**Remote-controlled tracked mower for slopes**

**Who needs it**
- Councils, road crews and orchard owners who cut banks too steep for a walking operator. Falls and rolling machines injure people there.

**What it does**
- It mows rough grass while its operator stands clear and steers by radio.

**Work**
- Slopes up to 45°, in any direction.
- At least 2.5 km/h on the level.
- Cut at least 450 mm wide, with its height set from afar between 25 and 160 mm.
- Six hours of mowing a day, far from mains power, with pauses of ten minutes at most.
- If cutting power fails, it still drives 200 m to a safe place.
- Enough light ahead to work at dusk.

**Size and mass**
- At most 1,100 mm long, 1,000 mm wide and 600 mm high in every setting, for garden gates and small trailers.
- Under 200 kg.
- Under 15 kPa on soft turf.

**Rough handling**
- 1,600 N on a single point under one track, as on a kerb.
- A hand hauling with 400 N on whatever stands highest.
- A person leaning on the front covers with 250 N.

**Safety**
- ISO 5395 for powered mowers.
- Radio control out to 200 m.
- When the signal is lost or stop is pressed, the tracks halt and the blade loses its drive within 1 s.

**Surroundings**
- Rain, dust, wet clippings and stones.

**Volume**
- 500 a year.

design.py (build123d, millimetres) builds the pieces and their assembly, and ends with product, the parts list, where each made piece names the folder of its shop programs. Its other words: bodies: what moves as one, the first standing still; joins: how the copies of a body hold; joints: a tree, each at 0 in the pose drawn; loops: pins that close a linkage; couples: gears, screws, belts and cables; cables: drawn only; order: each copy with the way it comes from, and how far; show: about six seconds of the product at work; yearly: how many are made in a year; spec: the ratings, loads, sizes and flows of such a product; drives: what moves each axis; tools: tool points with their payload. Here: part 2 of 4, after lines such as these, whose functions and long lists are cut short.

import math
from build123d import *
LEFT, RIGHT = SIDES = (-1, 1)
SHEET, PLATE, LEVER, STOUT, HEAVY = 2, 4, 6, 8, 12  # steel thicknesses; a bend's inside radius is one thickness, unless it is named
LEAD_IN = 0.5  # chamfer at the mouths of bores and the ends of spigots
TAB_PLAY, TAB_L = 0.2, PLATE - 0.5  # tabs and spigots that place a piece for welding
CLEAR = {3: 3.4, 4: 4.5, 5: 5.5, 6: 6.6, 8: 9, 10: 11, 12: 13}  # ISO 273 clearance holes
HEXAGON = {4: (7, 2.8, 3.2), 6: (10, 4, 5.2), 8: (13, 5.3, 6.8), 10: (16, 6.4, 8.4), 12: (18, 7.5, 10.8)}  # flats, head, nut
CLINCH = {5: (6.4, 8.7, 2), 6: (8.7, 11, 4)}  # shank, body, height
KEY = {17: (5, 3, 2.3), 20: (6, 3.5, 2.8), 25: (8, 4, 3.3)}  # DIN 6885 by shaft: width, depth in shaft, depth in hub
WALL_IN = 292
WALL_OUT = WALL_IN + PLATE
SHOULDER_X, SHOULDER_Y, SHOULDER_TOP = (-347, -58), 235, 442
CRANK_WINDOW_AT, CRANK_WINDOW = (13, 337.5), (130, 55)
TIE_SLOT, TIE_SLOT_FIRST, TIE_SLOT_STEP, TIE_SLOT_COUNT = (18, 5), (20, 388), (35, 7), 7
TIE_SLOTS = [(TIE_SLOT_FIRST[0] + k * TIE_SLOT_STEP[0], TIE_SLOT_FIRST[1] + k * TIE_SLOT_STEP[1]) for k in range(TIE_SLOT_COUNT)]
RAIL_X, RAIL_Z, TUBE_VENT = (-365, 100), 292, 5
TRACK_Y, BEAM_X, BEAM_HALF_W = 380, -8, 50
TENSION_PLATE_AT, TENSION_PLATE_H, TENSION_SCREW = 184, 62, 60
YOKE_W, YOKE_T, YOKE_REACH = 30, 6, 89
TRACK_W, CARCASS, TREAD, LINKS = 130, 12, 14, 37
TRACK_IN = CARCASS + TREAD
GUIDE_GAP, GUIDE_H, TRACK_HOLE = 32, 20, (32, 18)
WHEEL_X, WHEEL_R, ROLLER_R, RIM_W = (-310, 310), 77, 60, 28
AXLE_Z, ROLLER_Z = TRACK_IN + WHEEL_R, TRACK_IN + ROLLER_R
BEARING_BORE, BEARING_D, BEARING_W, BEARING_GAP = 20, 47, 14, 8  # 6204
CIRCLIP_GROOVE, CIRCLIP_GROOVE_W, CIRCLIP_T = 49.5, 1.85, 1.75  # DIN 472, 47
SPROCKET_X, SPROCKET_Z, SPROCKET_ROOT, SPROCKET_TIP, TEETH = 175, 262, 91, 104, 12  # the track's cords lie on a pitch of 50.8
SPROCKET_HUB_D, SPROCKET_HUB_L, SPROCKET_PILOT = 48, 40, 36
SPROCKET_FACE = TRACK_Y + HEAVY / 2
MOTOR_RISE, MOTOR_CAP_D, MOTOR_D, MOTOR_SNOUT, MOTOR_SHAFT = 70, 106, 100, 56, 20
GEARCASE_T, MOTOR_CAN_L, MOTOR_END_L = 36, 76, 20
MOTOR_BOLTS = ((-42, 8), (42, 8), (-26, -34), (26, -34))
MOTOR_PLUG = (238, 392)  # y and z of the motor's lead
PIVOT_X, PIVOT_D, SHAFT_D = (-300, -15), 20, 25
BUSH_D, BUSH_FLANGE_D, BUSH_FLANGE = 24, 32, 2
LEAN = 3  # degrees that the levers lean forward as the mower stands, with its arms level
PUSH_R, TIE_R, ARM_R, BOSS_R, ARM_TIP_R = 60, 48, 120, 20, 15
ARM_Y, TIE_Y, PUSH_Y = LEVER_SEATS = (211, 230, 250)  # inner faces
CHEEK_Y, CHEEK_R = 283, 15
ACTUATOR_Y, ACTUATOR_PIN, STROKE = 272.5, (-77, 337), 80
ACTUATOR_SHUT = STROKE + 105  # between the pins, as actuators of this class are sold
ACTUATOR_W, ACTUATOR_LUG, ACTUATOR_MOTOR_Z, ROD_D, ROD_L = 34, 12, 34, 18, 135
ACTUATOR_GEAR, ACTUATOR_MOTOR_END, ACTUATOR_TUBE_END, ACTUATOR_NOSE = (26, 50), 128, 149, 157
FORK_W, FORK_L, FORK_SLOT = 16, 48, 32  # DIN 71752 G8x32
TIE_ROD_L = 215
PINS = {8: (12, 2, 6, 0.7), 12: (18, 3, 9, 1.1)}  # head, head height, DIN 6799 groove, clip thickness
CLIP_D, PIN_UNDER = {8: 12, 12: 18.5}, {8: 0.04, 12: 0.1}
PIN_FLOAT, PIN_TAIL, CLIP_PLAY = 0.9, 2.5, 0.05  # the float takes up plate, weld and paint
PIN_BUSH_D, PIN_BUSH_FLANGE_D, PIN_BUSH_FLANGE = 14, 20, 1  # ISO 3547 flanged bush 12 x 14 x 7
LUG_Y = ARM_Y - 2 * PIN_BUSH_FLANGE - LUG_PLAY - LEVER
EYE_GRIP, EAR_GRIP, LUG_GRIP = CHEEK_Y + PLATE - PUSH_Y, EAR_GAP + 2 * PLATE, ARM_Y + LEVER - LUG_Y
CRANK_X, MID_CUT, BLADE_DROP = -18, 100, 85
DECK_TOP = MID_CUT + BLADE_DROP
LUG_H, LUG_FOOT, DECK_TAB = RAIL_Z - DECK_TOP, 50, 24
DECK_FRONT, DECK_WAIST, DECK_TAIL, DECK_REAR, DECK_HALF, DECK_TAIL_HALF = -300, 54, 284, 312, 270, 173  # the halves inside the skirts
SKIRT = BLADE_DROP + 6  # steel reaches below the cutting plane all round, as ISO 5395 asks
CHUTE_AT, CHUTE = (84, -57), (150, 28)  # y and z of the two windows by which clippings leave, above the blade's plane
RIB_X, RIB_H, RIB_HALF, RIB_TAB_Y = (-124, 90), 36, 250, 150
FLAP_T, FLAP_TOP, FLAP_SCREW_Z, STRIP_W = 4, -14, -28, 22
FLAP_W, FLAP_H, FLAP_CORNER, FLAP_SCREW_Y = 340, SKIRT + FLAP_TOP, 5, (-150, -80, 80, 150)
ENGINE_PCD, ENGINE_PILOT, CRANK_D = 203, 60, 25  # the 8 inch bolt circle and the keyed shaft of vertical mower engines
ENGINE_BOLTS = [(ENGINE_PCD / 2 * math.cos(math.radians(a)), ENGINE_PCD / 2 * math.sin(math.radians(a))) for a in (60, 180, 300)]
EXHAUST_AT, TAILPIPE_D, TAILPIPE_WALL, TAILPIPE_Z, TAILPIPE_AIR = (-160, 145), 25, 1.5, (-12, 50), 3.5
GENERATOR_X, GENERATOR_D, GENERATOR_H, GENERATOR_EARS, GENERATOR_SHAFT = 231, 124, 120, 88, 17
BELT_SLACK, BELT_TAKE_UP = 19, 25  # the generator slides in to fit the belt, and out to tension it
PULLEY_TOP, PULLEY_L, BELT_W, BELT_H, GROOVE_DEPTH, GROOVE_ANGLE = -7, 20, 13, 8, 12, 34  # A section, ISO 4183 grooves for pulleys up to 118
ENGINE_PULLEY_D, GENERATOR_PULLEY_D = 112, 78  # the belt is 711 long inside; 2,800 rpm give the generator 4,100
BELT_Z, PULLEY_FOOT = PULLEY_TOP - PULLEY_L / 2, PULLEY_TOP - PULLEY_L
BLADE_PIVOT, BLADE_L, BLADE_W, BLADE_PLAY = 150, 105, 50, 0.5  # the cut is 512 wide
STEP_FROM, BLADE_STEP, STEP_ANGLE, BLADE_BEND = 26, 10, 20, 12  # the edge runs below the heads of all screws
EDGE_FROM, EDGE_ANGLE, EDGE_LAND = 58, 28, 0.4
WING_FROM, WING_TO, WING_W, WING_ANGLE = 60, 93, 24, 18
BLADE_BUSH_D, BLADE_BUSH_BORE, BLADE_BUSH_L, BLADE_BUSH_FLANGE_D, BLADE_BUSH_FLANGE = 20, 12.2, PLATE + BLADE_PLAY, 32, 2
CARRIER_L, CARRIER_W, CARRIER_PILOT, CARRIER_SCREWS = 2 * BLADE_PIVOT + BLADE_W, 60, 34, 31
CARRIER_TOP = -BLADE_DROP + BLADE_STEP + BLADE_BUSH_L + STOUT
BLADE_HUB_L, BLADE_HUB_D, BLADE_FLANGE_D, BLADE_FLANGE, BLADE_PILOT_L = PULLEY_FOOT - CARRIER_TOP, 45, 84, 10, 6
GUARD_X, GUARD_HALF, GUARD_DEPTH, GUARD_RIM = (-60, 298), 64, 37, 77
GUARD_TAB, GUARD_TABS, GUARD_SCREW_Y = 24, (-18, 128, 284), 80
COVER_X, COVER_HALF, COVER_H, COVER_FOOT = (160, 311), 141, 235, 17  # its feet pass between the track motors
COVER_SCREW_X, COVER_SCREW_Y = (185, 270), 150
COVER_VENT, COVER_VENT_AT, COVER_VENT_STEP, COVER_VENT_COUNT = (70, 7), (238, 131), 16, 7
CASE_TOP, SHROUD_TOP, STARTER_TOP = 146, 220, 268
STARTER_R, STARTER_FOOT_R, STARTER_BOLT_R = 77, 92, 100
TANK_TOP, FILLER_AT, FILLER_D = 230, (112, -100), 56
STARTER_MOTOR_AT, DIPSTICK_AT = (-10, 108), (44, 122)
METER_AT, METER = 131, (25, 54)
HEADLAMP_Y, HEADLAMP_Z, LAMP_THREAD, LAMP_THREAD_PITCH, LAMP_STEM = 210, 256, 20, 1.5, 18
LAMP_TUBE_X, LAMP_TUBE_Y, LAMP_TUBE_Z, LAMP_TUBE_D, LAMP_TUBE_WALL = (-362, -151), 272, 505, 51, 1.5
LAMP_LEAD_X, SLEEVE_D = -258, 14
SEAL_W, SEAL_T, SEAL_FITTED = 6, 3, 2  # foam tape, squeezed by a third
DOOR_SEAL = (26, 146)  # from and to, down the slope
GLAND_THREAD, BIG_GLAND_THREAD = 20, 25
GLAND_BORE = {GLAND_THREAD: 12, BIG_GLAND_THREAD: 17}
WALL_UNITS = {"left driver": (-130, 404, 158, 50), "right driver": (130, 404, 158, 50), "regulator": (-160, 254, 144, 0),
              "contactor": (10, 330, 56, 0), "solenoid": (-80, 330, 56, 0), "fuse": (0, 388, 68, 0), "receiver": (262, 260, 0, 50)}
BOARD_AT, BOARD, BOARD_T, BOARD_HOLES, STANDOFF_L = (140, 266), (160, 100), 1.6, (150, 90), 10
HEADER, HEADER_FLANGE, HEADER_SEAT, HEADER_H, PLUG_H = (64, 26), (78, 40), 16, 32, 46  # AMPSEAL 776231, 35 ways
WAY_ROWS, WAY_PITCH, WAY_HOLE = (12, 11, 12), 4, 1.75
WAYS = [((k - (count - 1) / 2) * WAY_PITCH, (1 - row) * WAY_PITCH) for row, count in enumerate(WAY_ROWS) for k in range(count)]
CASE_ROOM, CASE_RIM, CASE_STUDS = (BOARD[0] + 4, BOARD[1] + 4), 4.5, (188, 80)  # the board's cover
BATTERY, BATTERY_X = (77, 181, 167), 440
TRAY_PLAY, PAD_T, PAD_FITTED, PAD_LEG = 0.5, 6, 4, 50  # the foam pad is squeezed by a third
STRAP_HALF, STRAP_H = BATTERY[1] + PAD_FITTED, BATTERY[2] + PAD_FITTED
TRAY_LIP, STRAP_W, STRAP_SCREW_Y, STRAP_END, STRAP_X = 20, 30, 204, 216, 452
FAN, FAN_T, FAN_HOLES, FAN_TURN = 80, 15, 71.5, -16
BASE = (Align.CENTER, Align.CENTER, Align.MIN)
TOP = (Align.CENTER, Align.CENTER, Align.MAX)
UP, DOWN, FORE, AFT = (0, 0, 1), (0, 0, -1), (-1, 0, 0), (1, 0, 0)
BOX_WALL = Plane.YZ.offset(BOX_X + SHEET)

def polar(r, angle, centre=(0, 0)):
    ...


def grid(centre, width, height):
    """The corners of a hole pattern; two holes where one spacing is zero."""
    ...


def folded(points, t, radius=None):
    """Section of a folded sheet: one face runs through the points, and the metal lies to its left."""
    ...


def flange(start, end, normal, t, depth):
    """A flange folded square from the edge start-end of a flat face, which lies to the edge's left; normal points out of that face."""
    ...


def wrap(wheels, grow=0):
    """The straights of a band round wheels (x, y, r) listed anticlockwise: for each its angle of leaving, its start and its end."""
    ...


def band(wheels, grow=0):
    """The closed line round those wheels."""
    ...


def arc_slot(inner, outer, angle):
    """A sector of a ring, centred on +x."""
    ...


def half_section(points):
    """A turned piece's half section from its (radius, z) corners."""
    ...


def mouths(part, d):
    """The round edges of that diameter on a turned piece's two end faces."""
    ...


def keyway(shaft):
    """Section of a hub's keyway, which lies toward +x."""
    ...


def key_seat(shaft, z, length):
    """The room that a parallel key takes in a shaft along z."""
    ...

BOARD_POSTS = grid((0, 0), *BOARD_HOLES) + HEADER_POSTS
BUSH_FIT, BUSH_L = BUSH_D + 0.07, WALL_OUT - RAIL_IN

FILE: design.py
def make_pivot_bush():
    with BuildPart() as bush:
        Cylinder(BUSH_FIT / 2, BUSH_L, align=BASE)
        Cylinder(BUSH_FLANGE_D / 2, BUSH_FLANGE, align=TOP)
        Hole(PIVOT_D / 2)
        chamfer(bush.edges().group_by(Axis.Z)[-1], LEAD_IN)
    return bush.part


def clevis_pin(d, grip):
    """Its head stands on z = 0, and the groove for a DIN 6799 clip lies beyond the grip."""
    head_d, head, groove_d, clip = PINS[d]
    groove, shank = grip + PIN_FLOAT, d - PIN_UNDER[d]
    with BuildPart() as pin:
        Cylinder(shank / 2, groove + clip + PIN_TAIL, align=TOP)
        chamfer(pin.edges().group_by(Axis.Z)[0], LEAD_IN)
        Cylinder(head_d / 2, head, align=BASE)
        with BuildSketch(Plane.XY.offset(-groove)):
            Circle(d / 2)
            Circle(groove_d / 2, mode=Mode.SUBTRACT)
        extrude(amount=-clip - CLIP_PLAY, mode=Mode.SUBTRACT)
    return pin.part


def make_eye_pin():
    return clevis_pin(8, EYE_GRIP)


def make_ear_pin():
    return clevis_pin(8, EAR_GRIP)


def make_fork_pin():
    return clevis_pin(8, FORK_W)


def make_lug_pin():
    return clevis_pin(12, LUG_GRIP)


# ---------------------------------------------------------------- deck

COVER_SCREWS = [(x, side * COVER_SCREW_Y) for side in SIDES for x in COVER_SCREW_X]
GUARD_SCREWS = [(x, side * GUARD_SCREW_Y) for side in SIDES for x in GUARD_TABS]
GENERATOR_BOLTS = [(GENERATOR_X, side * GENERATOR_EARS) for side in SIDES]
SKIRT_LINE = [(DECK_FRONT, DECK_HALF), (DECK_WAIST, DECK_HALF), (DECK_TAIL, DECK_TAIL_HALF), (DECK_REAR, DECK_TAIL_HALF)]


def make_deck():
    """The top, with the front and rear aprons folded from it; the two skirts are welded to its edges all along."""
    with BuildPart() as deck:
        with BuildSketch(Plane.XZ):
            add(folded([(DECK_REAR, -SKIRT), (DECK_REAR, 0), (DECK_FRONT, 0), (DECK_FRONT, -SKIRT)], PLATE))
        extrude(amount=DECK_HALF, both=True)
        with BuildSketch() as plan:
            Polygon(*[(x, -y) for x, y in SKIRT_LINE], *reversed(SKIRT_LINE), align=None)
            for x, radius in ((DECK_WAIST, PLATE), (DECK_TAIL, 2 * PLATE)):
                fillet(plan.vertices().filter_by_position(Axis.X, x - 1, x + 1), radius)
        extrude(amount=-SKIRT, mode=Mode.INTERSECT)
        with BuildSketch():
            Circle((ENGINE_PILOT + 0.5) / 2)
            with Locations(*ENGINE_BOLTS):
                Circle(CLEAR[8] / 2)
            with Locations(*COVER_SCREWS, *GUARD_SCREWS):
                Circle(CLINCH[6][0] / 2)
            with Locations(EXHAUST_AT):
                Circle(TAILPIPE_D / 2 + TAILPIPE_AIR)
            for y, width in ((0, 30), (-GENERATOR_EARS, CLEAR[8]), (GENERATOR_EARS, CLEAR[8])):
                with Locations((GENERATOR_X + (BELT_TAKE_UP - BELT_SLACK) / 2, y)):
                    SlotCenterToCenter(BELT_SLACK + BELT_TAKE_UP, width)
            with Locations(*[(x + ARM_R - CRANK_X, side * (LUG_Y + LEVER / 2)) for x in PIVOT_X for side in SIDES]):
                Rectangle(DECK_TAB + TAB_PLAY, LEVER + TAB_PLAY)
            with Locations(*[(x, side * RIB_TAB_Y) for x in RIB_X for side in SIDES]):
                Rectangle(PLATE + TAB_PLAY, DECK_TAB + TAB_PLAY)
        extrude(amount=-PLATE, mode=Mode.SUBTRACT)
        with BuildSketch(Plane.YZ.offset(DECK_REAR)):
            with Locations(*[(y, FLAP_SCREW_Z) for y in FLAP_SCREW_Y]):
                Circle(CLEAR[6] / 2)
            with Locations(*[(side * CHUTE_AT[0], CHUTE_AT[1]) for side in SIDES]):
                RectangleRounded(*CHUTE, 6)
        extrude(amount=-PLATE, mode=Mode.SUBTRACT)
    return deck.part


def make_deck_skirt():
    """The right skirt; turned over, it is the left one."""
    with BuildPart() as skirt:
        with BuildSketch():
            add(folded(SKIRT_LINE, PLATE))
        extrude(amount=SKIRT / 2, both=True)
        across_ends = skirt.edges().filter_by(Axis.Y).group_by(Axis.X)
        fillet(across_ends[0] + across_ends[-1], 2 * PLATE)
    return skirt.part


def make_deck_rib():
    """One ahead of the engine's feet and one behind them raise the top's first mode to 85 Hz, clear of the engine's 47."""
    land = 10
    with BuildPart() as rib:
        with BuildSketch():
            Polygon((-RIB_HALF, 0), (RIB_HALF, 0), (RIB_HALF, land), (LUG_Y, RIB_H), (-LUG_Y, RIB_H), (-RIB_HALF, land), align=None)
            with GridLocations(2 * RIB_TAB_Y, 0, 2, 1):
                Rectangle(DECK_TAB, TAB_L, align=(Align.CENTER, Align.MAX))
        extrude(amount=PLATE)
    return rib.part


def make_deck_lug():
    with BuildPart() as lug:
        with BuildSketch():
            Circle(ARM_TIP_R)
            Polygon((-ARM_TIP_R, 0), (-LUG_FOOT / 2, -LUG_H), (LUG_FOOT / 2, -LUG_H), (ARM_TIP_R, 0), align=None)
            with Locations((0, -LUG_H)):
                Rectangle(DECK_TAB, TAB_L, align=(Align.CENTER, Align.MAX))
        extrude(amount=LEVER)
        Hole(PIN_BUSH_D / 2)
    return lug.part


def make_tailpipe():
    """It leads the exhaust out of the bodywork, through the deck without touching it, into the blade's blast, which cools it at once."""
    with BuildPart() as pipe:
        with BuildSketch(Plane.XY.offset(TAILPIPE_Z[0])):
            Circle(TAILPIPE_D / 2)
            Circle(TAILPIPE_D / 2 - TAILPIPE_WALL, mode=Mode.SUBTRACT)
        extrude(amount=TAILPIPE_Z[1] - TAILPIPE_Z[0])
    return pipe.part


def make_rear_flap():
    """It hangs outside the rear apron, over the two windows."""
    with BuildPart() as rubber:
        with BuildSketch():
            with Locations((0, FLAP_TOP - FLAP_SCREW_Z)):
                RectangleRounded(FLAP_W, FLAP_H, FLAP_CORNER, align=(Align.CENTER, Align.MAX))
        extrude(amount=FLAP_T)
        with Locations(*[(y, 0) for y in FLAP_SCREW_Y]):
            Hole(CLEAR[6] / 2)
    return rubber.part


def make_rear_strip():
    with BuildPart() as strip:
        with BuildSketch():
            RectangleRounded(FLAP_W, STRIP_W, 3)
        extrude(amount=SHEET)
        with Locations(*[(y, 0) for y in FLAP_SCREW_Y]):
            Hole(CLEAR[6] / 2)
    return strip.part


def make_generator_cover():
    inner, top, foot = COVER_HALF - SHEET, COVER_H - SHEET, COVER_HALF + COVER_FOOT
    with BuildPart() as cover:
        with BuildSketch(Plane.YZ.offset(COVER_X[0])):
            add(folded([(-foot, 0), (-inner, 0), (-inner, top), (inner, top), (inner, 0), (foot, 0)], SHEET))
        extrude(amount=COVER_X[1] - COVER_X[0])
        with BuildSketch(Plane.XZ):
            with Locations(COVER_VENT_AT):
                with GridLocations(COVER_VENT_STEP, 0, COVER_VENT_COUNT, 1):
                    SlotOverall(*COVER_VENT, rotation=90)
        extrude(amount=COVER_HALF, both=True, mode=Mode.SUBTRACT)
        with Locations(*COVER_SCREWS):
            Hole(CLEAR[6] / 2)
    return cover.part


def make_belt_guard():
    """A pan whose rim lies against the deck's underside, z = 0, so that clippings stay out; six tabs take its screws."""
    inner, floor, end = GUARD_HALF - SHEET, SHEET - GUARD_DEPTH, GUARD_HALF - 2 * SHEET - 1
    section = lambda rim: folded([(rim, 0), (inner, 0), (inner, floor), (-inner, floor), (-inner, 0), (-rim, 0)], SHEET)
    with BuildPart() as guard:
        with BuildSketch(Plane.YZ.offset(GUARD_X[0])):
            add(section(GUARD_RIM))
        extrude(amount=GUARD_X[1] - GUARD_X[0])
        for x, y in zip(GUARD_X, (-end, end)):
            add(flange((x, y, -GUARD_DEPTH), (x, -y, -GUARD_DEPTH), DOWN, SHEET, GUARD_DEPTH - 1))
        with BuildSketch(*[Plane.YZ.offset(x) for x in GUARD_TABS]):
            add(section(GUARD_SCREW_Y + 11))
        extrude(amount=GUARD_TAB / 2, both=True)
        Hole(BLADE_HUB_D / 2 + 4)
        with Locations(*GUARD_SCREWS):
            Hole(CLEAR[6] / 2)
    return guard.part


GROOVE_TAPER = math.tan(math.radians(GROOVE_ANGLE / 2))
GROOVE_ROOT = BELT_W - 2 * GROOVE_DEPTH * GROOVE_TAPER


def pulley(d, shaft):
    with BuildPart() as sheave:
        Cylinder(d / 2, PULLEY_L)
        revolve(half_section([(d / 2, BELT_W / 2), (d / 2 - GROOVE_DEPTH, GROOVE_ROOT / 2), (d / 2 - GROOVE_DEPTH, -GROOVE_ROOT / 2), (d / 2, -BELT_W / 2)]),
                Axis.Z, mode=Mode.SUBTRACT)
        Hole(shaft / 2)
        chamfer(mouths(sheave, shaft), LEAD_IN)
        extrude(keyway(shaft), PULLEY_L, both=True, mode=Mode.SUBTRACT)
    return sheave.part


def make_engine_pulley():
    return pulley(ENGINE_PULLEY_D, CRANK_D)


def make_generator_pulley():
    return pulley(GENERATOR_PULLEY_D, GENERATOR_SHAFT)


def make_blade_hub():
    """The carrier lies on z = 0, round the pilot."""
    with BuildPart() as hub:
        Cylinder(BLADE_HUB_D / 2, BLADE_HUB_L, align=BASE)
        Cylinder(BLADE_FLANGE_D / 2, BLADE_FLANGE, align=BASE)
        Cylinder(CARRIER_PILOT / 2, BLADE_PILOT_L, align=TOP)
        Hole(CRANK_D / 2)
        chamfer(mouths(hub, CARRIER_PILOT) + mouths(hub, CRANK_D), LEAD_IN)
        extrude(keyway(CRANK_D), BLADE_HUB_L, both=True, mode=Mode.SUBTRACT)
        with Locations(*[(end * CARRIER_SCREWS, 0) for end in SIDES]):
            Hole(8 / 2)
    return hub.part


def make_blade_carrier():
    with BuildPart() as carrier:
        with BuildSketch():
            RectangleRounded(CARRIER_L, CARRIER_W, 10)
        extrude(amount=-STOUT)
        Hole((CARRIER_PILOT + 0.25) / 2)
        with Locations(*[(end * CARRIER_SCREWS, 0) for end in SIDES]):
            Hole(CLEAR[8] / 2)
        with Locations(*[(end * BLADE_PIVOT, 0) for end in SIDES]):
            Hole(12 / 2)
    return carrier.part


def make_blade(ground=True):
    """It hangs on one bush at the origin, flies out by its own mass, and swings back, right round if need be, when it meets a stone.
    The carrier turns clockwise, seen from above: the edge leads at -y, and the wing trails."""
    half, step_to = BLADE_W / 2, STEP_FROM + BLADE_STEP / math.tan(math.radians(STEP_ANGLE))
    with BuildPart() as blade:
        with BuildSketch(Plane.XZ):
            add(folded([(0, BLADE_STEP), (STEP_FROM, BLADE_STEP), (step_to, 0), (BLADE_L, 0)], PLATE, BLADE_BEND))
        extrude(amount=half, both=True)
        with Locations((0, 0, BLADE_STEP)):
            Cylinder(half, PLATE, 180, rotation=(0, 0, 90), align=(Align.CENTER, Align.MIN, Align.MIN))
        with BuildSketch(Plane.YZ.offset(WING_FROM)):
            root = (half + 6, 0)
            add(folded([(0, 0), root, polar(WING_W, WING_ANGLE, root)], PLATE, BLADE_BEND))
        extrude(amount=WING_TO - WING_FROM)
        Hole((BLADE_BUSH_D + 0.3) / 2)
        if ground:
            with BuildSketch(Plane.YZ.offset(EDGE_FROM)):
                Polygon((-half, EDGE_LAND), (-half + (PLATE - EDGE_LAND) / math.tan(math.radians(EDGE_ANGLE)), PLATE), (-half, PLATE), align=None)
            extrude(amount=BLADE_L - EDGE_FROM, mode=Mode.SUBTRACT)
    return blade.part


def make_blade_bush():
    """Its bolt clamps it to the carrier; the blade lies free on the flange, at z = 0."""
    with BuildPart() as bush:
        Cylinder(BLADE_BUSH_D / 2, BLADE_BUSH_L, align=BASE)
        Cylinder(BLADE_BUSH_FLANGE_D / 2, BLADE_BUSH_FLANGE, align=TOP)
        Hole(BLADE_BUSH_BORE / 2)
        chamfer(mouths(bush, BLADE_BUSH_D), LEAD_IN)
    return bush.part


def make_control_board():
    with BuildPart() as board:
        Box(*BOARD, BOARD_T, align=BASE)
        with Locations(*BOARD_POSTS):
            Hole(3.2 / 2)
        with Locations(*WAYS):
            Hole(WAY_HOLE / 2)
    return board.part


# ---------------------------------------------------------------- bought: tracks and drives

TRACK_WHEELS = [(SPROCKET_X, SPROCKET_Z, SPROCKET_ROOT), (WHEEL_X[0], AXLE_Z, WHEEL_R), (WHEEL_X[1], AXLE_Z, WHEEL_R)]


def make_track():
    """A rubber track with steel drive bars between its holes, two rows of guide lugs inside and staggered tread lugs outside."""
    cord = band(TRACK_WHEELS, CARCASS / 2)
    pitch = cord.length / LINKS
    first = (SPROCKET_ROOT + CARCASS / 2) * math.radians(90 - wrap(TRACK_WHEELS)[-1][0] % 360)

    def link(k):
        """z points out of the loop and x along it, k links on from the tooth at the top of the sprocket."""
        share = (first + k * pitch) / cord.length % 1
        way = cord.tangent_at(share)
        return Plane(cord.position_at(share), x_dir=way, z_dir=(way.Y, -way.X, 0))

    def cross(grow, end):
        bar, arm, inner, arm_from, arm_to = 7 + grow, 16 + grow, 15 - grow, 22 - grow, 35 + grow
        right = [(bar, inner), (bar, arm_from), (arm, arm_from), (arm, arm_to), (bar, arm_to), (bar, end)]
        return right + [(-u, v) for u, v in reversed(right)]

    with BuildPart(mode=Mode.PRIVATE) as tread:
        for z, outline in ((CARCASS / 2 - 4, cross(5, TRACK_W / 2 - 1)), (CARCASS / 2 + TREAD + 1, cross(0, TRACK_W / 2 - 13))):
            with BuildSketch(Plane.XY.offset(z)):
                Polygon(*outline, align=None)
        loft(ruled=True)
    with BuildPart(mode=Mode.PRIVATE) as guide:
        for z, size in ((-CARCASS / 2 + 2, (20, 18)), (-CARCASS / 2 - GUIDE_H, (8, 8))):
            with BuildSketch(Plane.XY.offset(z)):
                with Locations((0, GUIDE_GAP / 2 + 9)):
                    Rectangle(*size)
        loft(ruled=True)
    with BuildPart() as track:
        with BuildSketch():
            add(Face(band(TRACK_WHEELS, CARCASS)))
            add(Face(band(TRACK_WHEELS)), mode=Mode.SUBTRACT)
        extrude(amount=TRACK_W / 2, both=True)
        with Locations(*[link(k) for k in range(LINKS)]):
            Box(*TRACK_HOLE, CARCASS + 6, mode=Mode.SUBTRACT)
        with Locations(*[link(k + 0.5).location * Rot(0, 0, turn) for k in range(LINKS) for turn in (0, 180)]):
            add(guide.part)
        with Locations(*[link(k + shift).location * Rot(0, 0, turn) for k in range(LINKS) for shift, turn in ((0.25, 0), (0.75, 180))]):
            add(tread.part)
        extrude(Face(band(TRACK_WHEELS, TRACK_IN)), TRACK_W / 2, both=True, mode=Mode.INTERSECT)
    return track.part


MOTOR_SHOULDER = SPROCKET_FACE - SPROCKET_HUB_L - WALL_IN  # along the output, from the mounting face
MOTOR_KEY_Z, MOTOR_KEY_L, MOTOR_TIP = MOTOR_SHOULDER + 19, 28, MOTOR_SHOULDER + SPROCKET_HUB_L - 2


def make_gearcase():
    with BuildPart() as case:
        with BuildSketch():
            with Locations((0, MOTOR_RISE / 2)):
                SlotCenterToCenter(MOTOR_RISE, MOTOR_CAP_D + 4, rotation=90)
        extrude(amount=-GEARCASE_T)
        Cylinder(MOTOR_SNOUT / 2, MOTOR_SHOULDER - 2, align=BASE)
        with Locations((0, MOTOR_RISE)):
            Cylinder(MOTOR_CAP_D / 2, 9, align=BASE)
        with BuildSketch(Plane.XY.offset(9)):
            with Locations((0, MOTOR_RISE)):
                Circle(MOTOR_CAP_D / 2 - 5)
            Circle(MOTOR_SNOUT / 2 + 3, mode=Mode.SUBTRACT)
        extrude(amount=-3, mode=Mode.SUBTRACT)
        chamfer(case.edges().group_by(Axis.Z)[-1], 1)
        with Locations((0, 0, -20)):
            Cylinder(14.05, MOTOR_SHOULDER + 20, align=BASE, mode=Mode.SUBTRACT)
        with Locations(*MOTOR_BOLTS):
            Cylinder(8 / 2, 18, align=TOP, mode=Mode.SUBTRACT)
    return case.part


def make_motor_can():
    with BuildPart() as can:
        with Locations((0, MOTOR_RISE, -GEARCASE_T)):
            Cylinder(MOTOR_D / 2, MOTOR_CAN_L, align=TOP)
        with Locations((0, MOTOR_PLUG[1] - SPROCKET_Z - 4, MOTOR_PLUG[0] - WALL_IN)):  # socket box, with a way in from either side
            Box(40, 26, 26)
    return can.part


def make_motor_end():
    with BuildPart() as end:
        with Locations((0, MOTOR_RISE, -GEARCASE_T - MOTOR_CAN_L)):
            Cylinder(MOTOR_D / 2 + 1, MOTOR_END_L, align=TOP)
        fillet(end.edges().group_by(Axis.Z)[0], 4)
        with BuildSketch(end.faces().sort_by(Axis.Z)[0]):
            with PolarLocations(32, 8):
                Trapezoid(16, 18, 78, rotation=90)
        extrude(amount=-3, mode=Mode.SUBTRACT)
    return end.part


def make_motor_shaft():
    with BuildPart() as shaft:
        with Locations((0, 0, -19.9)):
            Cylinder(14, MOTOR_SHOULDER + 19.9, align=BASE)
        Cylinder(MOTOR_SHAFT / 2 - 0.01, MOTOR_TIP, align=BASE)
        chamfer(shaft.edges().group_by(Axis.Z)[-1], 0.8)
        add(key_seat(MOTOR_SHAFT, MOTOR_KEY_Z, MOTOR_KEY_L), mode=Mode.SUBTRACT)
        with Locations((0, 0, MOTOR_TIP)):
            Cylinder(8 / 2, 20, align=TOP, mode=Mode.SUBTRACT)
    return shaft.part


def make_key(shaft, length):
    width, depth, hub_depth = KEY[shaft]
    with BuildPart() as key:
        with BuildSketch(Plane.YZ.offset(shaft / 2 - depth)):
            SlotOverall(length, width, rotation=90)
        extrude(amount=depth + hub_depth - 0.3)
    return key.part


ROD_NUT_D, ROD_NUT_L, WIPER_SEAT, WIPER_SEAT_L = 22, 15, 26, 5
ACTUATOR_BORE_FROM = ACTUATOR_SHUT - ROD_L


def make_actuator():
    """Its rear pin lies along y through the origin, and the rod leaves toward +x."""
    gear_from, gear_to = ACTUATOR_GEAR
    with BuildPart() as case:
        with BuildSketch(Plane.XZ):
            Circle(9)
            Rectangle(gear_from, 18, align=(Align.MIN, Align.CENTER))
        extrude(amount=ACTUATOR_LUG / 2, both=True)
        for start, end, under in ((gear_from, gear_from + 10, 0), (gear_from + 10, gear_from + 11, 1.6), (gear_from + 11, gear_to, 0)):  # lid, seam, gearbox
            with BuildSketch(Plane.YZ.offset(start)):
                with Locations((0, ACTUATOR_MOTOR_Z / 2)):
                    RectangleRounded(ACTUATOR_W - under, ACTUATOR_MOTOR_Z + ACTUATOR_W + 2 - under, 12)
            extrude(amount=end - start)
        with BuildSketch(Plane.YZ.offset(gear_to)):
            RectangleRounded(ACTUATOR_W - 2, ACTUATOR_W - 2, 9)
            with GridLocations(ACTUATOR_W - 2, 10, 2, 2):  # grooves along the tube
                Rectangle(2, 1.5, mode=Mode.SUBTRACT)
        extrude(amount=ACTUATOR_TUBE_END - gear_to)
        with Locations(Plane.YZ.offset(gear_to)):
            with Locations((0, ACTUATOR_MOTOR_Z)):
                Cylinder(ACTUATOR_W / 2 - 1, ACTUATOR_MOTOR_END - gear_to, align=BASE)
        fillet(case.edges().filter_by(GeomType.CIRCLE).sort_by_distance((ACTUATOR_MOTOR_END, 0, ACTUATOR_MOTOR_Z + ACTUATOR_W))[0], 3)
        with BuildSketch(Plane.YZ.offset(ACTUATOR_MOTOR_END - 10)):  # seam of the motor's cap
            with Locations((0, ACTUATOR_MOTOR_Z)):
                Circle(ACTUATOR_W / 2)
                Circle(ACTUATOR_W / 2 - 1.8, mode=Mode.SUBTRACT)
        extrude(amount=1, mode=Mode.SUBTRACT)
        with BuildSketch(Plane.YZ.offset(ACTUATOR_TUBE_END)):
            Circle(WIPER_SEAT / 2)
        extrude(amount=WIPER_SEAT_L)
        with Locations(Plane.XZ):
            Hole(8.1 / 2)
        with Locations(Plane.YZ.offset(ACTUATOR_BORE_FROM)):
            Cylinder(ROD_NUT_D / 2 + 0.1, STROKE + ROD_NUT_L, align=BASE, mode=Mode.SUBTRACT)
            Cylinder(ROD_D / 2 + 0.1, ROD_L, align=BASE, mode=Mode.SUBTRACT)
    return case.part


def make_actuator_wiper():
    with BuildPart() as cap:
        with BuildSketch(Plane.YZ.offset(ACTUATOR_TUBE_END)):
            RectangleRounded(ACTUATOR_W - 1, ACTUATOR_W - 1, 9)
            Circle(ROD_D / 2 + 0.1, mode=Mode.SUBTRACT)
        extrude(amount=ACTUATOR_NOSE - ACTUATOR_TUBE_END)
        with Locations(Plane.YZ.offset(ACTUATOR_TUBE_END)):
            Cylinder(WIPER_SEAT / 2, WIPER_SEAT_L, align=BASE, mode=Mode.SUBTRACT)
    return cap.part


def make_actuator_rod():
    with BuildPart() as rod:
        with Locations(Plane.YZ.offset(-ROD_L)):
            Cylinder(ROD_D / 2, ROD_L, align=BASE)
            Cylinder(ROD_NUT_D / 2, ROD_NUT_L, align=BASE)
        with Locations(Plane.XZ):
            Cylinder(10, 20)
            Hole(8.1 / 2)
    return rod.part


def make_fork():
    """DIN 71752 fork end: its pin lies along y through the origin, its thread toward +x."""
    with BuildPart() as fork:
        with Locations((-10, 0, 0)):
            Box(10 + FORK_SLOT + 4, FORK_W, FORK_W, align=(Align.MIN, Align.CENTER, Align.CENTER))
        chamfer(fork.edges().filter_by(Axis.Y).group_by(Axis.X)[0], 4)
        with Locations(Plane.YZ.offset(FORK_SLOT)):
            Cylinder(7, FORK_L - FORK_SLOT, align=BASE)
        Box(2 * FORK_SLOT, FORK_W / 2, FORK_W, mode=Mode.SUBTRACT)
        with Locations(Plane.XZ, Plane.YZ.offset(FORK_L)):
            Cylinder(8 / 2, 2 * FORK_W, mode=Mode.SUBTRACT)
    return fork.part


def make_pin_bush():
    """Its flange stands on z = 0."""
    with BuildPart() as bush:
        Cylinder(PIN_BUSH_D / 2 + 0.02, LEVER, align=TOP)
        Cylinder(PIN_BUSH_FLANGE_D / 2, PIN_BUSH_FLANGE, align=BASE)
        Hole(12 / 2)
        chamfer(mouths(bush, 12) + mouths(bush, PIN_BUSH_D + 0.04), 0.3)
    return bush.part


# ---------------------------------------------------------------- bought: engine, generator and belt

CRANK_TIP, CRANK_KEY_Z, CRANK_KEY_L = CARRIER_TOP + 2, -32, 45
GENERATOR_TIP, GENERATOR_KEY_L = PULLEY_FOOT + 2, 14


def make_engine_block():
    with BuildPart() as block:
        with BuildSketch():
            Circle(70)
            for x, y in ENGINE_BOLTS:
                SlotCenterPoint((x / 2, y / 2), (x, y), 26)
        extrude(amount=22)
        Cylinder(ENGINE_PILOT / 2, PLATE, align=TOP)
        with BuildSketch(Plane.XY.offset(22)):
            RectangleRounded(164, 160, 45)
        extrude(amount=CASE_TOP - 22)
        with BuildSketch(Plane.YZ.offset(-60)):  # cylinder
            with Locations((0, 88)):
                RectangleRounded(76, 72, 14)
        extrude(amount=-130)
        with BuildSketch(*[Plane.YZ.offset(-92 - 10 * k) for k in range(10)]):  # cooling fins
            with Locations((0, 88)):
                RectangleRounded(104, 96, 12)
        extrude(amount=-3)
        with BuildSketch(Plane.YZ.offset(-190)):  # rocker cover
            with Locations((0, 84)):
                RectangleRounded(80, 68, 16)
        extrude(amount=-28, taper=10)
        with BuildSketch(Plane.XZ):  # inlet and exhaust ports
            with Locations((-146, 90)):
                Circle(16)
        extrude(amount=90, both=True)
        with Locations((0, 0, -PLATE)):
            Cylinder(16.05, CASE_TOP - 10, align=BASE, mode=Mode.SUBTRACT)
        with Locations(*ENGINE_BOLTS):
            Cylinder(8 / 2, 20, align=BASE, mode=Mode.SUBTRACT)
    return block.part


def make_crankshaft():
    with BuildPart() as crank:
        with Locations((0, 0, PULLEY_TOP)):
            Cylinder(16, CASE_TOP - 10 - PLATE - PULLEY_TOP - 0.1, align=BASE)
        Cylinder(CRANK_D / 2 - 0.01, -CRANK_TIP, align=TOP)
        chamfer(crank.edges().group_by(Axis.Z)[0], 1)
        add(key_seat(CRANK_D, CRANK_KEY_Z, CRANK_KEY_L), mode=Mode.SUBTRACT)
        with Locations((0, 0, CRANK_TIP)):
            Cylinder(10 / 2, 30, align=BASE, mode=Mode.SUBTRACT)
    return crank.part


def shroud_plan(grow=0):
    """Outline of the fan shroud: round over the flywheel, narrowing over the cylinder."""
    return Face(band([(0, 0, 110), (-112, 0, 76)], grow))


def make_engine_shroud():
    with BuildPart() as shroud:
        extrude(shroud_plan().moved(Pos(0, 0, CASE_TOP)), SHROUD_TOP - CASE_TOP, dir=UP)
        with BuildSketch(Plane.XZ):
            Polygon((-200, SHROUD_TOP - 26), (-100, SHROUD_TOP), (-200, SHROUD_TOP), align=None)
        extrude(amount=120, both=True, mode=Mode.SUBTRACT)
        fillet(shroud.edges().filter_by(lambda e: e.bounding_box().min.Z > CASE_TOP + 1 and abs(e.length - 2 * abs(e.position_at(0).Y)) > 0.01), 9)
        with BuildSketch(Plane.XY.offset(SHROUD_TOP - 36)):  # waist
            add(shroud_plan(5))
            add(shroud_plan(-4), mode=Mode.SUBTRACT)
        extrude(amount=-22, mode=Mode.SUBTRACT)
        with Locations((0, 0, SHROUD_TOP)):  # air inlet
            Cylinder(STARTER_R, 30, align=TOP, mode=Mode.SUBTRACT)
    return shroud.part


def make_recoil_starter():
    height, wall = STARTER_TOP - SHROUD_TOP, 3
    with BuildPart() as starter:
        Cone(STARTER_FOOT_R, STARTER_R, height, align=BASE)
        fillet(starter.edges().group_by(Axis.Z)[-1], 4)
        with BuildSketch():
            Circle(STARTER_FOOT_R + 3)
            with PolarLocations(STARTER_BOLT_R - 6, 3, 60):
                SlotOverall(28, 18)
        extrude(amount=4)
        with PolarLocations(STARTER_BOLT_R, 3, 60):  # flange nuts
            Cylinder(6.5, 5, align=BASE)
        with BuildSketch():
            with PolarLocations(STARTER_BOLT_R, 3, 60):
                RegularPolygon(5, 6, major_radius=False)
        extrude(amount=10)
        Cone(STARTER_FOOT_R - wall, STARTER_R - wall + 1, height - wall, align=BASE, mode=Mode.SUBTRACT)
        with Locations((0, 0, height - wall)):  # rope reel
            Cylinder(36, 14, align=TOP)
        with Locations((0, 0, height)):  # centre plate
            Cone(34, 32, 1.5, align=BASE)
        with BuildSketch(Plane.XY.offset(height)):  # six fields of slots in the top
            with PolarLocations(0, 6, 30):
                for r in (42, 51, 60):
                    add(arc_slot(r, r + 7, 44))
        extrude(amount=-wall, mode=Mode.SUBTRACT)
        with Locations(*[Rot(0, 0, 60 * field + 30 + 6.5 * k) * Pos(STARTER_R, 0, z) for field in range(6) for k in range(-3, 4) for z in range(11, 40, 9)]):
            Box(36, 6.5, 6.5, mode=Mode.SUBTRACT)  # and six in the side
    return starter.part


def make_starter_handle():
    with BuildPart() as handle:
        with Locations(Plane.YZ.offset(STARTER_FOOT_R + 3)):
            Cylinder(9, 22, align=BASE)
        with BuildSketch(Plane.YZ.offset(STARTER_FOOT_R + 17)):
            SlotOverall(76, 20)
        extrude(amount=16)
        fillet(handle.edges().group_by(Axis.X)[-1], 5)
    return handle.part


def make_fuel_tank():
    with BuildPart() as tank:
        with BuildSketch(Plane.XY.offset(TANK_TOP)):
            with Locations((110, -10)):
                RectangleRounded(76, 252, 30)
        extrude(amount=-112)
        fillet(tank.edges().filter_by(Plane.XY), 12)
        with BuildSketch(Plane.XY.offset(TANK_TOP - 40)):  # seam of its two halves
            with Locations((110, -10)):
                RectangleRounded(82, 258, 33)
        extrude(amount=-4)
        Cylinder(110, TANK_TOP, align=BASE, mode=Mode.SUBTRACT)
        with Locations((*FILLER_AT, TANK_TOP - 10)):
            Cylinder(FILLER_D / 2 - 5, 14, align=BASE)
            Cone(FILLER_D / 2 + 5, FILLER_D / 2 + 3, 12, align=BASE)  # collar under the cap
    return tank.part


def make_fuel_cap():
    with BuildPart() as cap:
        Cylinder(FILLER_D / 2, 18, align=BASE)
        fillet(cap.edges().group_by(Axis.Z)[-1], 4)
        with PolarLocations(FILLER_D / 2 + 2, 10):
            Cylinder(4, 18, align=BASE, mode=Mode.SUBTRACT)
    return cap.part


def make_air_filter():
    with BuildPart() as box:
        with Locations((-128, -135, 96)):
            Box(104, 90, 82)
        fillet(box.edges(), 14)
        with BuildSketch(Plane.XZ.offset(150)):  # seam of the lid
            with Locations((-128, 96)):
                RectangleRounded(110, 88, 16)
        extrude(amount=5)
    return box.part


def make_carburettor():
    with BuildPart() as carburettor:
        with Locations(Plane.YZ.offset(-76)):
            with Locations((-118, 108)):
                Cylinder(19, 52, align=BASE)
        with Locations((-48, -118, 100)):  # float bowl
            Cylinder(22, 38, align=TOP)
        with Locations((-14, -111, 128)):  # governor plate, with its levers and spring
            Box(104, 62, 4)
        with Locations((-48, -128, 128), (20, -130, 128)):
            Cylinder(7, 18, align=BASE)
        with Locations((-14, -129, 140)):
            Cylinder(4, 68, rotation=(0, 90, 0))
        with Locations((34, -128, 128)):
            Box(8, 26, 36, align=BASE)
    return carburettor.part


def make_muffler():
    with BuildPart() as muffler:
        with Locations((-128, 132, 92)):
            Box(116, 84, 84)
        fillet(muffler.edges(), 12)
        with BuildSketch(Plane.XY.offset(134)):  # slots of the heat guard
            with Locations((-128, 132)):
                with GridLocations(12, 0, 7, 1):
                    SlotOverall(50, 6, rotation=90)
        extrude(amount=-4, mode=Mode.SUBTRACT)
        with Locations((*EXHAUST_AT, TAILPIPE_Z[1])):  # outlet
            Cylinder(TAILPIPE_D / 2 - TAILPIPE_WALL - 0.1, 14, align=TOP)
            Cylinder(9, 40, mode=Mode.SUBTRACT)
    return muffler.part


def make_starter_motor():
    with BuildPart() as motor:
        with Locations((*STARTER_MOTOR_AT, CASE_TOP)):
            Cylinder(27, 104, align=TOP)
        with Locations((STARTER_MOTOR_AT[0], 94, CASE_TOP)):
            Box(60, 28, 24, align=TOP)
        with Locations((STARTER_MOTOR_AT[0] + 26, STARTER_MOTOR_AT[1] + 8, 70)):  # terminals of starter, earth and flywheel brake
            Box(20, 24, 16)
    return motor.part

def make_dipstick():
    with BuildPart() as stick:
        with Locations((*DIPSTICK_AT, 100)):
            Cylinder(8, 100, align=BASE)
        with Locations((DIPSTICK_AT[0] - 7, 80, 100)):
            Box(14, DIPSTICK_AT[1] - 80, 14, align=(Align.CENTER, Align.MIN, Align.MIN))
        with Locations((*DIPSTICK_AT, 200)):
            Cylinder(15, 16, align=BASE)
        fillet(stick.edges().group_by(Axis.Z)[-1], 3)
    return stick.part


GENERATOR_PLUG = (-GENERATOR_D / 2 - 4, -22, 40)
ROTOR_D, ROTOR_L, ROTOR_Z = 70, 44, 46


def make_generator():
    with BuildPart() as case:
        with BuildSketch():
            add(Face(band([(0, GENERATOR_EARS, 13), (-1, 0, 45), (0, -GENERATOR_EARS, 13), (1, 0, 45)])))
        extrude(amount=18)
        Cylinder(GENERATOR_D / 2, GENERATOR_H - 24, align=BASE)
        Cylinder(GENERATOR_D / 2 - 3, GENERATOR_H, align=BASE)
        fillet(case.edges().group_by(Axis.Z)[-1], 6)
        with BuildSketch(Plane.XY.offset(GENERATOR_H)):
            with PolarLocations(36, 18):
                SlotOverall(28, 4)
        extrude(amount=-6, mode=Mode.SUBTRACT)
        with Locations(*[Rot(0, 0, 20 * k) * Pos(GENERATOR_D / 2, 0, 76) for k in range(18)]):
            Box(8, 9, 24, mode=Mode.SUBTRACT)
        with Locations((GENERATOR_PLUG[0] + 6, 0, GENERATOR_PLUG[2])):
            Box(28, -2 * GENERATOR_PLUG[1], 26)
        Cylinder(12.05, 90, align=BASE, mode=Mode.SUBTRACT)
        with Locations((0, 0, ROTOR_Z)):
            Cylinder(ROTOR_D / 2 + 0.5, ROTOR_L + 0.2, mode=Mode.SUBTRACT)
        with Locations(*[(0, y) for _, y in GENERATOR_BOLTS]):
            Hole(8 / 2)
    return case.part


def make_generator_shaft():
    with BuildPart() as shaft:
        with Locations((0, 0, PULLEY_TOP)):
            Cylinder(12, 89.9 - PULLEY_TOP, align=BASE)
        with Locations((0, 0, ROTOR_Z)):
            Cylinder(ROTOR_D / 2, ROTOR_L)
        Cylinder(GENERATOR_SHAFT / 2 - 0.01, -GENERATOR_TIP, align=TOP)
        chamfer(shaft.edges().group_by(Axis.Z)[0], 0.6)
        add(key_seat(GENERATOR_SHAFT, BELT_Z + 1, GENERATOR_KEY_L), mode=Mode.SUBTRACT)
        with Locations((0, 0, GENERATOR_TIP)):
            Cylinder(8 / 2, 20, align=BASE, mode=Mode.SUBTRACT)
    return shaft.part


def make_belt():
    path = band([(0, 0, ENGINE_PULLEY_D / 2), (GENERATOR_X, 0, GENERATOR_PULLEY_D / 2)])
    narrow = BELT_W / 2 - BELT_H * GROOVE_TAPER
    with BuildPart() as belt:
        with BuildSketch(Plane(path @ 0, x_dir=Vector(UP).cross(path % 0), z_dir=path % 0)):
            Polygon((0, -BELT_W / 2), (BELT_H, -narrow), (BELT_H, narrow), (0, BELT_W / 2), align=None)
        sweep(path=path)
    return belt.part


# ---------------------------------------------------------------- bought: electrics

def wall_unit(name, width, height, depth, fins=0):
    """An electrical unit on a base plate with tapped M4 holes; its terminals stand on a ledge along the lower edge."""
    _, _, across, up = WALL_UNITS[name]
    with BuildPart() as unit:
        with BuildSketch():
            RectangleRounded(max(width, across + 14), max(height, up + 14), 4)
        extrude(amount=10)
        with BuildSketch():
            RectangleRounded(width, height, 4)
        extrude(amount=depth)
        with Locations((0, -height / 2, depth)):
            Box(width, 32, 12, align=(Align.CENTER, Align.CENTER, Align.MAX), mode=Mode.SUBTRACT)
        if fins:
            with Locations((0, 8, depth)):
                with GridLocations((width - 10) / fins, 0, fins, 1):
                    Box((width - 10) / fins - 3, height, 12, align=TOP, mode=Mode.SUBTRACT)
        with Locations(*grid((0, 0), across, up)):
            Cylinder(4 / 2, 8, align=BASE, mode=Mode.SUBTRACT)
    return unit.part


def make_motor_driver():
    return wall_unit("left driver", 172, 66, 40, fins=16)


def make_regulator():
    return wall_unit("regulator", 130, 90, 40, fins=12)


def make_fuse_holder():
    return wall_unit("fuse", 56, 62, 34)


def make_receiver():
    return wall_unit("receiver", 32, 40, 24)


def power_relay(name, d):
    """A round coil on a foot, with two studs on top."""
    with BuildPart() as relay:
        with BuildSketch():
            SlotCenterToCenter(WALL_UNITS[name][2], 18)
        extrude(amount=10)
        Cylinder(d / 2, 34, align=BASE)
        with Locations((-12, 0, 34), (12, 0, 34)):
            Cylinder(5, 6, align=BASE)
        with Locations(*grid((0, 0), *WALL_UNITS[name][2:])):
            Cylinder(4 / 2, 8, align=BASE, mode=Mode.SUBTRACT)
    return relay.part


def make_contactor():
    return power_relay("contactor", 46)


def make_solenoid():
    return power_relay("solenoid", 40)


TERMINAL = (-24, 67, 10)  # x and y of a battery's posts, and their height


def make_battery():
    with BuildPart() as battery:
        Box(*BATTERY, align=BASE)
        fillet(battery.edges(), 3)
        with Locations(*[(TERMINAL[0], side * TERMINAL[1], BATTERY[2]) for side in SIDES]):
            Box(14, 12, TERMINAL[2], align=BASE)
    return battery.part


def make_battery_pad():
    """It lines the strap's top and the upper part of its legs, and is drawn at its free thickness."""
    with BuildPart() as pad:
        with BuildSketch(Plane.YZ) as section:
            Rectangle(2 * STRAP_HALF, PAD_LEG, align=(Align.CENTER, Align.MAX))
            fillet(section.vertices().group_by(Axis.Y)[-1], SHEET)
            with Locations((0, -PAD_T)):
                Rectangle(2 * (STRAP_HALF - PAD_T), PAD_LEG, align=(Align.CENTER, Align.MAX), mode=Mode.SUBTRACT)
        extrude(amount=STRAP_W / 2, both=True)
    return pad.part


def make_door_seal():
    """Like the other seals, it is drawn at its free thickness."""
    with BuildPart() as seal:
        Box(DOOR_SEAL[1] - DOOR_SEAL[0], SEAL_W, SEAL_T, align=TOP)
    return seal.part


def seal_frame(width, height):
    """Foam tape laid round an opening."""
    with BuildPart() as seal:
        with BuildSketch():
            RectangleRounded(width + 2 * SEAL_W, height + 2 * SEAL_W, 2 + SEAL_W)
            RectangleRounded(width, height, 2, mode=Mode.SUBTRACT)
        extrude(amount=-SEAL_T)
    return seal.part


def make_cover_seal():
    return seal_frame(*CASE_ROOM)


def make_header_seal():
    return seal_frame(HEADER[0] + 1, HEADER[1] + 1)


LATCH_Z, LATCH_W, LATCH_L = HEADER_H - 3, 10, 3


def plug_section(play):
    """The plug's nose, with the groove that lets it enter one way only."""
    with BuildSketch() as section:
        RectangleRounded(HEADER[0] - 4 - play, HEADER[1] - 4 - play, 2)
        with Locations((HEADER[0] / 4, HEADER[1] / 2 - 2)):
            Rectangle(3 + play, 4 + play, mode=Mode.SUBTRACT)
    return section.sketch


def make_board_header():
    with BuildPart() as header:
        with BuildSketch():
            RectangleRounded(*HEADER, 4)
        extrude(amount=HEADER_H)
        with BuildSketch(Plane.XY.offset(HEADER_SEAT)):
            RectangleRounded(*HEADER_FLANGE, 6)
        extrude(amount=-3)
        with BuildSketch(Plane.XY.offset(HEADER_H)):
            add(plug_section(0))
        extrude(amount=HEADER_SEAT - HEADER_H, mode=Mode.SUBTRACT)
        with Locations((0, -HEADER[1] / 2, LATCH_Z)):
            Box(LATCH_W + 1, 6, LATCH_L + 1, align=TOP, mode=Mode.SUBTRACT)
    return header.part


def make_loom_plug():
    with BuildPart() as plug:
        with BuildSketch(Plane.XY.offset(HEADER_H)):
            RectangleRounded(*HEADER, 4)
        extrude(amount=PLUG_H - HEADER_H)
        with BuildSketch(Plane.XY.offset(HEADER_H)):
            add(plug_section(0.1))
        extrude(amount=HEADER_SEAT - HEADER_H)
        chamfer(plug.edges().group_by(Axis.Z)[0], LEAD_IN)
        with BuildSketch(Plane.YZ):  # latch
            nose = 2 - HEADER[1] / 2
            Polygon((nose + 0.1, LATCH_Z), (nose - 0.6, LATCH_Z), (nose + 0.1, LATCH_Z - LATCH_L), align=None)
        extrude(amount=LATCH_W / 2, both=True)
    return plug.part


def make_fan():
    with BuildPart() as fan:
        with BuildSketch():
            RectangleRounded(FAN, FAN, 4)
            Circle(FAN / 2 - 2, mode=Mode.SUBTRACT)
            Circle(16)
            with PolarLocations(26, 7):
                Rectangle(28, 5, rotation=25)
        extrude(amount=FAN_T)
        with Locations(*grid((0, 0), FAN_HOLES, FAN_HOLES)):
            Hole(CLEAR[4] / 2)
    return fan.part


PANEL_THREAD, PANEL_BARREL, PANEL_DEPTH, KEY_BARREL = 22, 12, 32, 14


def panel_unit(head):
    """A 22 mm panel device (IEC 60947-5-1); head is the half section of what stands on the panel."""
    with BuildPart() as unit:
        revolve(half_section([(0, 0), *head, (0, head[-1][1])]), Axis.Z)
        Cylinder(PANEL_THREAD / 2, PANEL_BARREL, align=TOP)
        Cylinder(PANEL_THREAD / 2 - 1.5, PANEL_DEPTH, align=TOP)
    return unit.part


def make_stop_button():
    return panel_unit([(14, 0), (14, 5), (10, 5), (10, 7), (18, 7), (18, 12), (15, 15), (8, 16)])


def make_panel_lamp():
    return panel_unit([(14, 0), (14, 2), (10, 4)])


def make_reset_button():
    return panel_unit([(14, 0), (14, 3), (10, 3), (10, 4)])


def make_charging_socket():
    return panel_unit([(15, 0), (15, 3), (12, 3), (12, 9), (10, 10)])


def make_isolator():
    with BuildPart() as switch:
        add(panel_unit([(22, 0), (22, 4), (20, 6)]))
        with BuildSketch(Plane.XY.offset(6)):
            SlotOverall(40, 10)
        extrude(amount=12)
    return switch.part


def make_key_switch():
    return panel_unit([(14, 0), (14, 4), (11, 6), (11, KEY_BARREL)])


def make_ignition_key():
    with BuildPart() as key:
        with BuildSketch(Plane.XZ):
            with Locations((0, KEY_BARREL)):
                Rectangle(8, 10, align=(Align.CENTER, Align.MIN))
            with Locations((0, KEY_BARREL + 14)):
                RectangleRounded(24, 22, 7)
            with Locations((0, KEY_BARREL + 19)):
                Circle(2.5, mode=Mode.SUBTRACT)
        extrude(amount=2.5, both=True)
    return key.part


def make_antenna():
    with BuildPart() as puck:
        Cylinder(22, 12, align=BASE)
        fillet(puck.edges().group_by(Axis.Z)[-1], 6)
        Cylinder(GLAND_THREAD / 2, PANEL_BARREL, align=TOP)
    return puck.part


def make_led_lamp():
    with BuildPart() as lamp:
        Cylinder(19, 11, align=BASE)
        chamfer(lamp.edges().group_by(Axis.Z)[-1], 1.5)
        Cylinder(LAMP_THREAD / 2, LAMP_STEM, align=TOP)
        with Locations((0, 0, 11)):
            Cylinder(15, 3, align=TOP, mode=Mode.SUBTRACT)
    return lamp.part


def make_led_lens():
    with BuildPart() as lens:
        with Locations((0, 0, 8)):
            Cylinder(15, 5, align=BASE)
        fillet(lens.edges().group_by(Axis.Z)[-1], 2)
    return lens.part


def make_meter():
    with BuildPart() as meter:
        Box(METER[0] + 5, METER[1] + 5, 3, align=BASE)
        Box(METER[0] - 0.4, METER[1] - 0.4, 18, align=TOP)
        with Locations((0, 0, 3)):
            Box(METER[0] - 9, METER[1] - 14, 0.6, align=TOP, mode=Mode.SUBTRACT)
        with BuildSketch(Plane.YZ):  # two catches
            barb, body = METER[1] / 2 + 0.5, METER[1] / 2 - 0.2
            Polygon((-barb, -SHEET), (-body, -SHEET - 6), (body, -SHEET - 6), (barb, -SHEET), align=None)
        extrude(amount=4, both=True)
    return meter.part


def make_gland(d):
    with BuildPart() as gland:
        with BuildSketch():
            RegularPolygon(d / 2 + 2, 6, major_radius=False)
        extrude(amount=5)
        Cylinder(d / 2 + 1, 17, align=BASE)
        fillet(gland.edges().group_by(Axis.Z)[-1], 3)
        Cylinder(d / 2, 9, align=TOP)
        Hole(GLAND_BORE[d] / 2)
    return gland.part


def make_thin_nut(d):
    with BuildPart() as nut:
        with BuildSketch():
            RegularPolygon(d / 2 + 2, 6, major_radius=False)
        extrude(amount=4)
        Hole(d / 2)
    return nut.part


def make_tube_plug():
    with BuildPart() as plug:
        Cylinder(LAMP_TUBE_D / 2, 4, align=BASE)
        fillet(plug.edges().group_by(Axis.Z)[-1], 2)
        Cylinder(LAMP_TUBE_D / 2 - LAMP_TUBE_WALL + 0.02, 14, align=TOP)
        Cylinder(LAMP_TUBE_D / 2 - 4, 14, align=TOP, mode=Mode.SUBTRACT)
    return plug.part


def make_lead_sleeve():
    with BuildPart() as sleeve:
        Cylinder(SLEEVE_D / 2 + 0.1, LAMP_TUBE_Z - LAMP_TUBE_D / 2 - SHOULDER_TOP + 9, align=BASE)
        Hole(3)
    return sleeve.part


CLIP_RISE = 13


def make_cable_clip():
    with BuildPart() as clip:
        with BuildSketch(Plane.YZ):
            with Locations((CLIP_RISE, 4.5)):
                Circle(4.5)
            with Locations((-7, 0)):
                Rectangle(CLIP_RISE + 7, 2, align=(Align.MIN, Align.MIN))
            with Locations((CLIP_RISE, 4.5)):
                Circle(3, mode=Mode.SUBTRACT)
        extrude(amount=6, both=True)
        Hole(CLEAR[6] / 2)
    return clip.part


WINDOW_TOP, TIE_LOOP = CRANK_WINDOW_AT[1] + CRANK_WINDOW[1] / 2, 13


def make_cable_tie(slot):
    """Round the strip of wall between a slot and the crank window, and round the conduit behind it; y = 0 is the wall's outer face."""
    height = TIE_SLOTS[slot][1] - TIE_SLOT[1] / 2 + 0.5 - WINDOW_TOP
    with BuildPart() as tie:
        with BuildSketch(Plane.YZ):
            with Locations(((PLATE + TIE_LOOP) / 2, height / 2)):
                RectangleRounded(PLATE + TIE_LOOP + 2.4, height + 2.4, 1.2)
                Rectangle(PLATE + TIE_LOOP, height, mode=Mode.SUBTRACT)
        extrude(amount=2.4, both=True)
    return tie.part


# ---------------------------------------------------------------- bought: standard parts

def hexagon(d, height):
    flats = HEXAGON[d][0]
    with BuildPart() as prism:
        Cylinder(flats * 0.58, height, align=BASE)
        chamfer(prism.edges().filter_by(GeomType.CIRCLE), flats * 0.07)
        with BuildSketch():
            RegularPolygon(flats / 2, 6, major_radius=False)
        extrude(amount=height, mode=Mode.INTERSECT)
    return prism.part


def make_bolt(d, length):
    with BuildPart() as bolt:
        Cylinder(d / 2, length, align=TOP)
        chamfer(bolt.edges().group_by(Axis.Z)[0], 0.6)
        add(hexagon(d, HEXAGON[d][1]))
    return bolt.part


def make_button_screw(d, length):
    head, height, socket = {3: (5.6, 2.4, 2), 4: (7.6, 2.2, 2.5), 5: (9.5, 2.75, 3), 6: (10.5, 3.3, 4)}[d]
    with BuildPart() as screw:
        Cylinder(head / 2, height, align=BASE)
        fillet(screw.edges().group_by(Axis.Z)[-1], 0.8 * height)
        Cylinder(d / 2, length, align=TOP)
        with BuildSketch(Plane.XY.offset(height)):
            RegularPolygon(socket / 2, 6, major_radius=False)
        extrude(amount=-0.6 * height, mode=Mode.SUBTRACT)
    return screw.part


def make_nut(d, lock=False):
    flats, _, height = HEXAGON[d]
    with BuildPart() as nut:
        add(hexagon(d, height))
        if lock:
            Cylinder(0.45 * flats, height + max(0.3 * d, 1.8), align=BASE)
        Hole(d / 2)
    return nut.part


def make_jam_nut(d):
    with BuildPart() as nut:
        add(hexagon(d, d / 2))
        Hole(d / 2)
    return nut.part


def make_ring(bore, outside, height):
    with BuildPart() as ring:
        Cylinder(outside / 2, height, align=BASE)
        if bore:
            Hole(bore / 2)
    return ring.part


def make_bearing_ring(bore, outside):
    with BuildPart() as ring:
        add(make_ring(bore, outside, BEARING_W))
        chamfer(mouths(ring, BEARING_BORE) + mouths(ring, BEARING_D), 1)
    return ring.part


def make_clinch_nut(d):
    shank, outside, height = CLINCH[d]
    with BuildPart() as nut:
        Cylinder(outside / 2, height, align=BASE)
        Cylinder(shank / 2, 0.9, align=TOP)
        Hole(d / 2)
    return nut.part


def make_threaded_rod():
    with BuildPart() as rod:
        Cylinder(8 / 2, TIE_ROD_L, align=TOP)
    return rod.part


def make_e_clip(pin):
    """DIN 6799; it opens toward +x."""
    outside, (groove, thickness) = CLIP_D[pin], PINS[pin][2:]
    with BuildPart() as clip:
        Cylinder(outside / 2, thickness, align=BASE)
        Hole(groove / 2)
        Box(outside, 0.85 * groove, thickness, align=(Align.MIN, Align.CENTER, Align.MIN), mode=Mode.SUBTRACT)
    return clip.part


def make_circlip():
    with BuildPart() as clip:
        with BuildSketch():
            Circle(CIRCLIP_GROOVE / 2)
            with Locations((1, 0)):
                Circle(CIRCLIP_GROOVE / 2 - 3.4, mode=Mode.SUBTRACT)
            Rectangle(CIRCLIP_GROOVE, 10, align=(Align.MIN, Align.CENTER), mode=Mode.SUBTRACT)
        extrude(amount=CIRCLIP_T)
    return clip.part


# ---------------------------------------------------------------- places; where there are two, the left one comes first

def at(point, z_dir=UP, x_dir=None):
    return Plane(point, x_dir=x_dir or (UP if z_dir in (FORE, AFT) else AFT), z_dir=z_dir).location


def outward(side, x, y, z):
    """z points out of the machine on that side, and y up."""
    return at((x, side * y, z), (0, side, 0), (-side, 0, 0))


def inward(side, x, y, z):
    return at((x, side * y, z), (0, -side, 0), (side, 0, 0))


def upright(side, y, t, x=0, z=0, turn=0):
    """A plate of thickness t that stands lengthwise with its inner face at y."""
    return Pos(x, side * y + t * (side > 0), z) * Rot(90, 0, 0) * Rot(0, 0, turn)


def behind(place, depth):
    """On the far side of what is depth thick, facing the other way."""
    return place * Pos(0, 0, -depth) * Rot(180, 0, 0)


def clip_on(pin, grip):
    return pin * Pos(0, 0, -grip - PIN_FLOAT) * Rot(180, 0, 90)


def on_walls(points, y=WALL_OUT):
    return [outward(side, x, y, z) for side in SIDES for x, z in points]


def on_box_wall(y, z, depth=0):
    return BOX_WALL.location * Pos(y, z, depth)


DECK = Pos(CRANK_X, 0, DECK_TOP)
GENERATOR = DECK * Pos(GENERATOR_X, 0, 0)
UNDER = Rot(180, 0, 0)
AXLES = [(side, x, z) for side in SIDES for x, z in ((WHEEL_X[0], AXLE_Z), (BEAM_X, ROLLER_Z), (WHEEL_X[1], AXLE_Z))]
END_AXLES = [(side, end, x) for side in SIDES for end, x in zip(SIDES, WHEEL_X)]
WHEELS = [outward(side, x, TRACK_Y, z) for side, x, z in AXLES]
END_WHEELS, ROLLERS = [w for k, w in enumerate(WHEELS) if k % 3 != 1], WHEELS[1::3]
MOTORS = [outward(side, SPROCKET_X, WALL_IN, SPROCKET_Z) for side in SIDES]
SPROCKETS = [outward(side, SPROCKET_X, SPROCKET_FACE, SPROCKET_Z) for side in SIDES]
PIVOTS = [(side, x) for x in PIVOT_X for side in SIDES]  # front left, front right, rear left, rear right
EYE = polar(PUSH_R, 90 + LEAN, (PIVOT_X[0], RAIL_Z))
TIE_PINS = [polar(TIE_R, 90 + LEAN, (x, RAIL_Z)) for x in PIVOT_X]
LUG_PINS = [(x + ARM_R, RAIL_Z) for x in PIVOT_X]
TIE_MID = TIE_Y + LEVER / 2
PUSH = Vector(EYE[0] - ACTUATOR_PIN[0], 0, EYE[1] - ACTUATOR_PIN[1])
ACTUATORS = [at((ACTUATOR_PIN[0], side * ACTUATOR_Y, ACTUATOR_PIN[1]), (PUSH.Z, 0, -PUSH.X), PUSH) for side in SIDES]
FORKS = [at((x, side * TIE_MID, z), UP, (way, 0, 0)) for side in SIDES for (x, z), way in zip(TIE_PINS, (1, -1))]
MID_FLOAT = Pos(0, 0, PIN_FLOAT / 2)
EYE_PINS = [outward(side, EYE[0], CHEEK_Y + PLATE, EYE[1]) * MID_FLOAT for side in SIDES]
EAR_PINS = [inward(side, ACTUATOR_PIN[0], ACTUATOR_Y - EAR_GRIP / 2, ACTUATOR_PIN[1]) * MID_FLOAT for side in SIDES]
FORK_PINS = [inward(side, x, TIE_MID - FORK_W / 2, z) * MID_FLOAT for side in SIDES for x, z in TIE_PINS]
DECK_PINS = [outward(side, x, LUG_Y + LUG_GRIP, z) * MID_FLOAT for x, z in LUG_PINS for side in SIDES]
TENSION_SCREWS = [at((x - end * (YOKE_REACH + TENSION_SCREW), side * TRACK_Y, AXLE_Z), (-end, 0, 0)) for side, end, x in END_AXLES]
LAMP_TUBES = [Pos(0, side * LAMP_TUBE_Y, LAMP_TUBE_Z) for side in SIDES]
BEZELS = [tube * at((LAMP_TUBE_X[0], 0, 0), FORE) for tube in LAMP_TUBES]
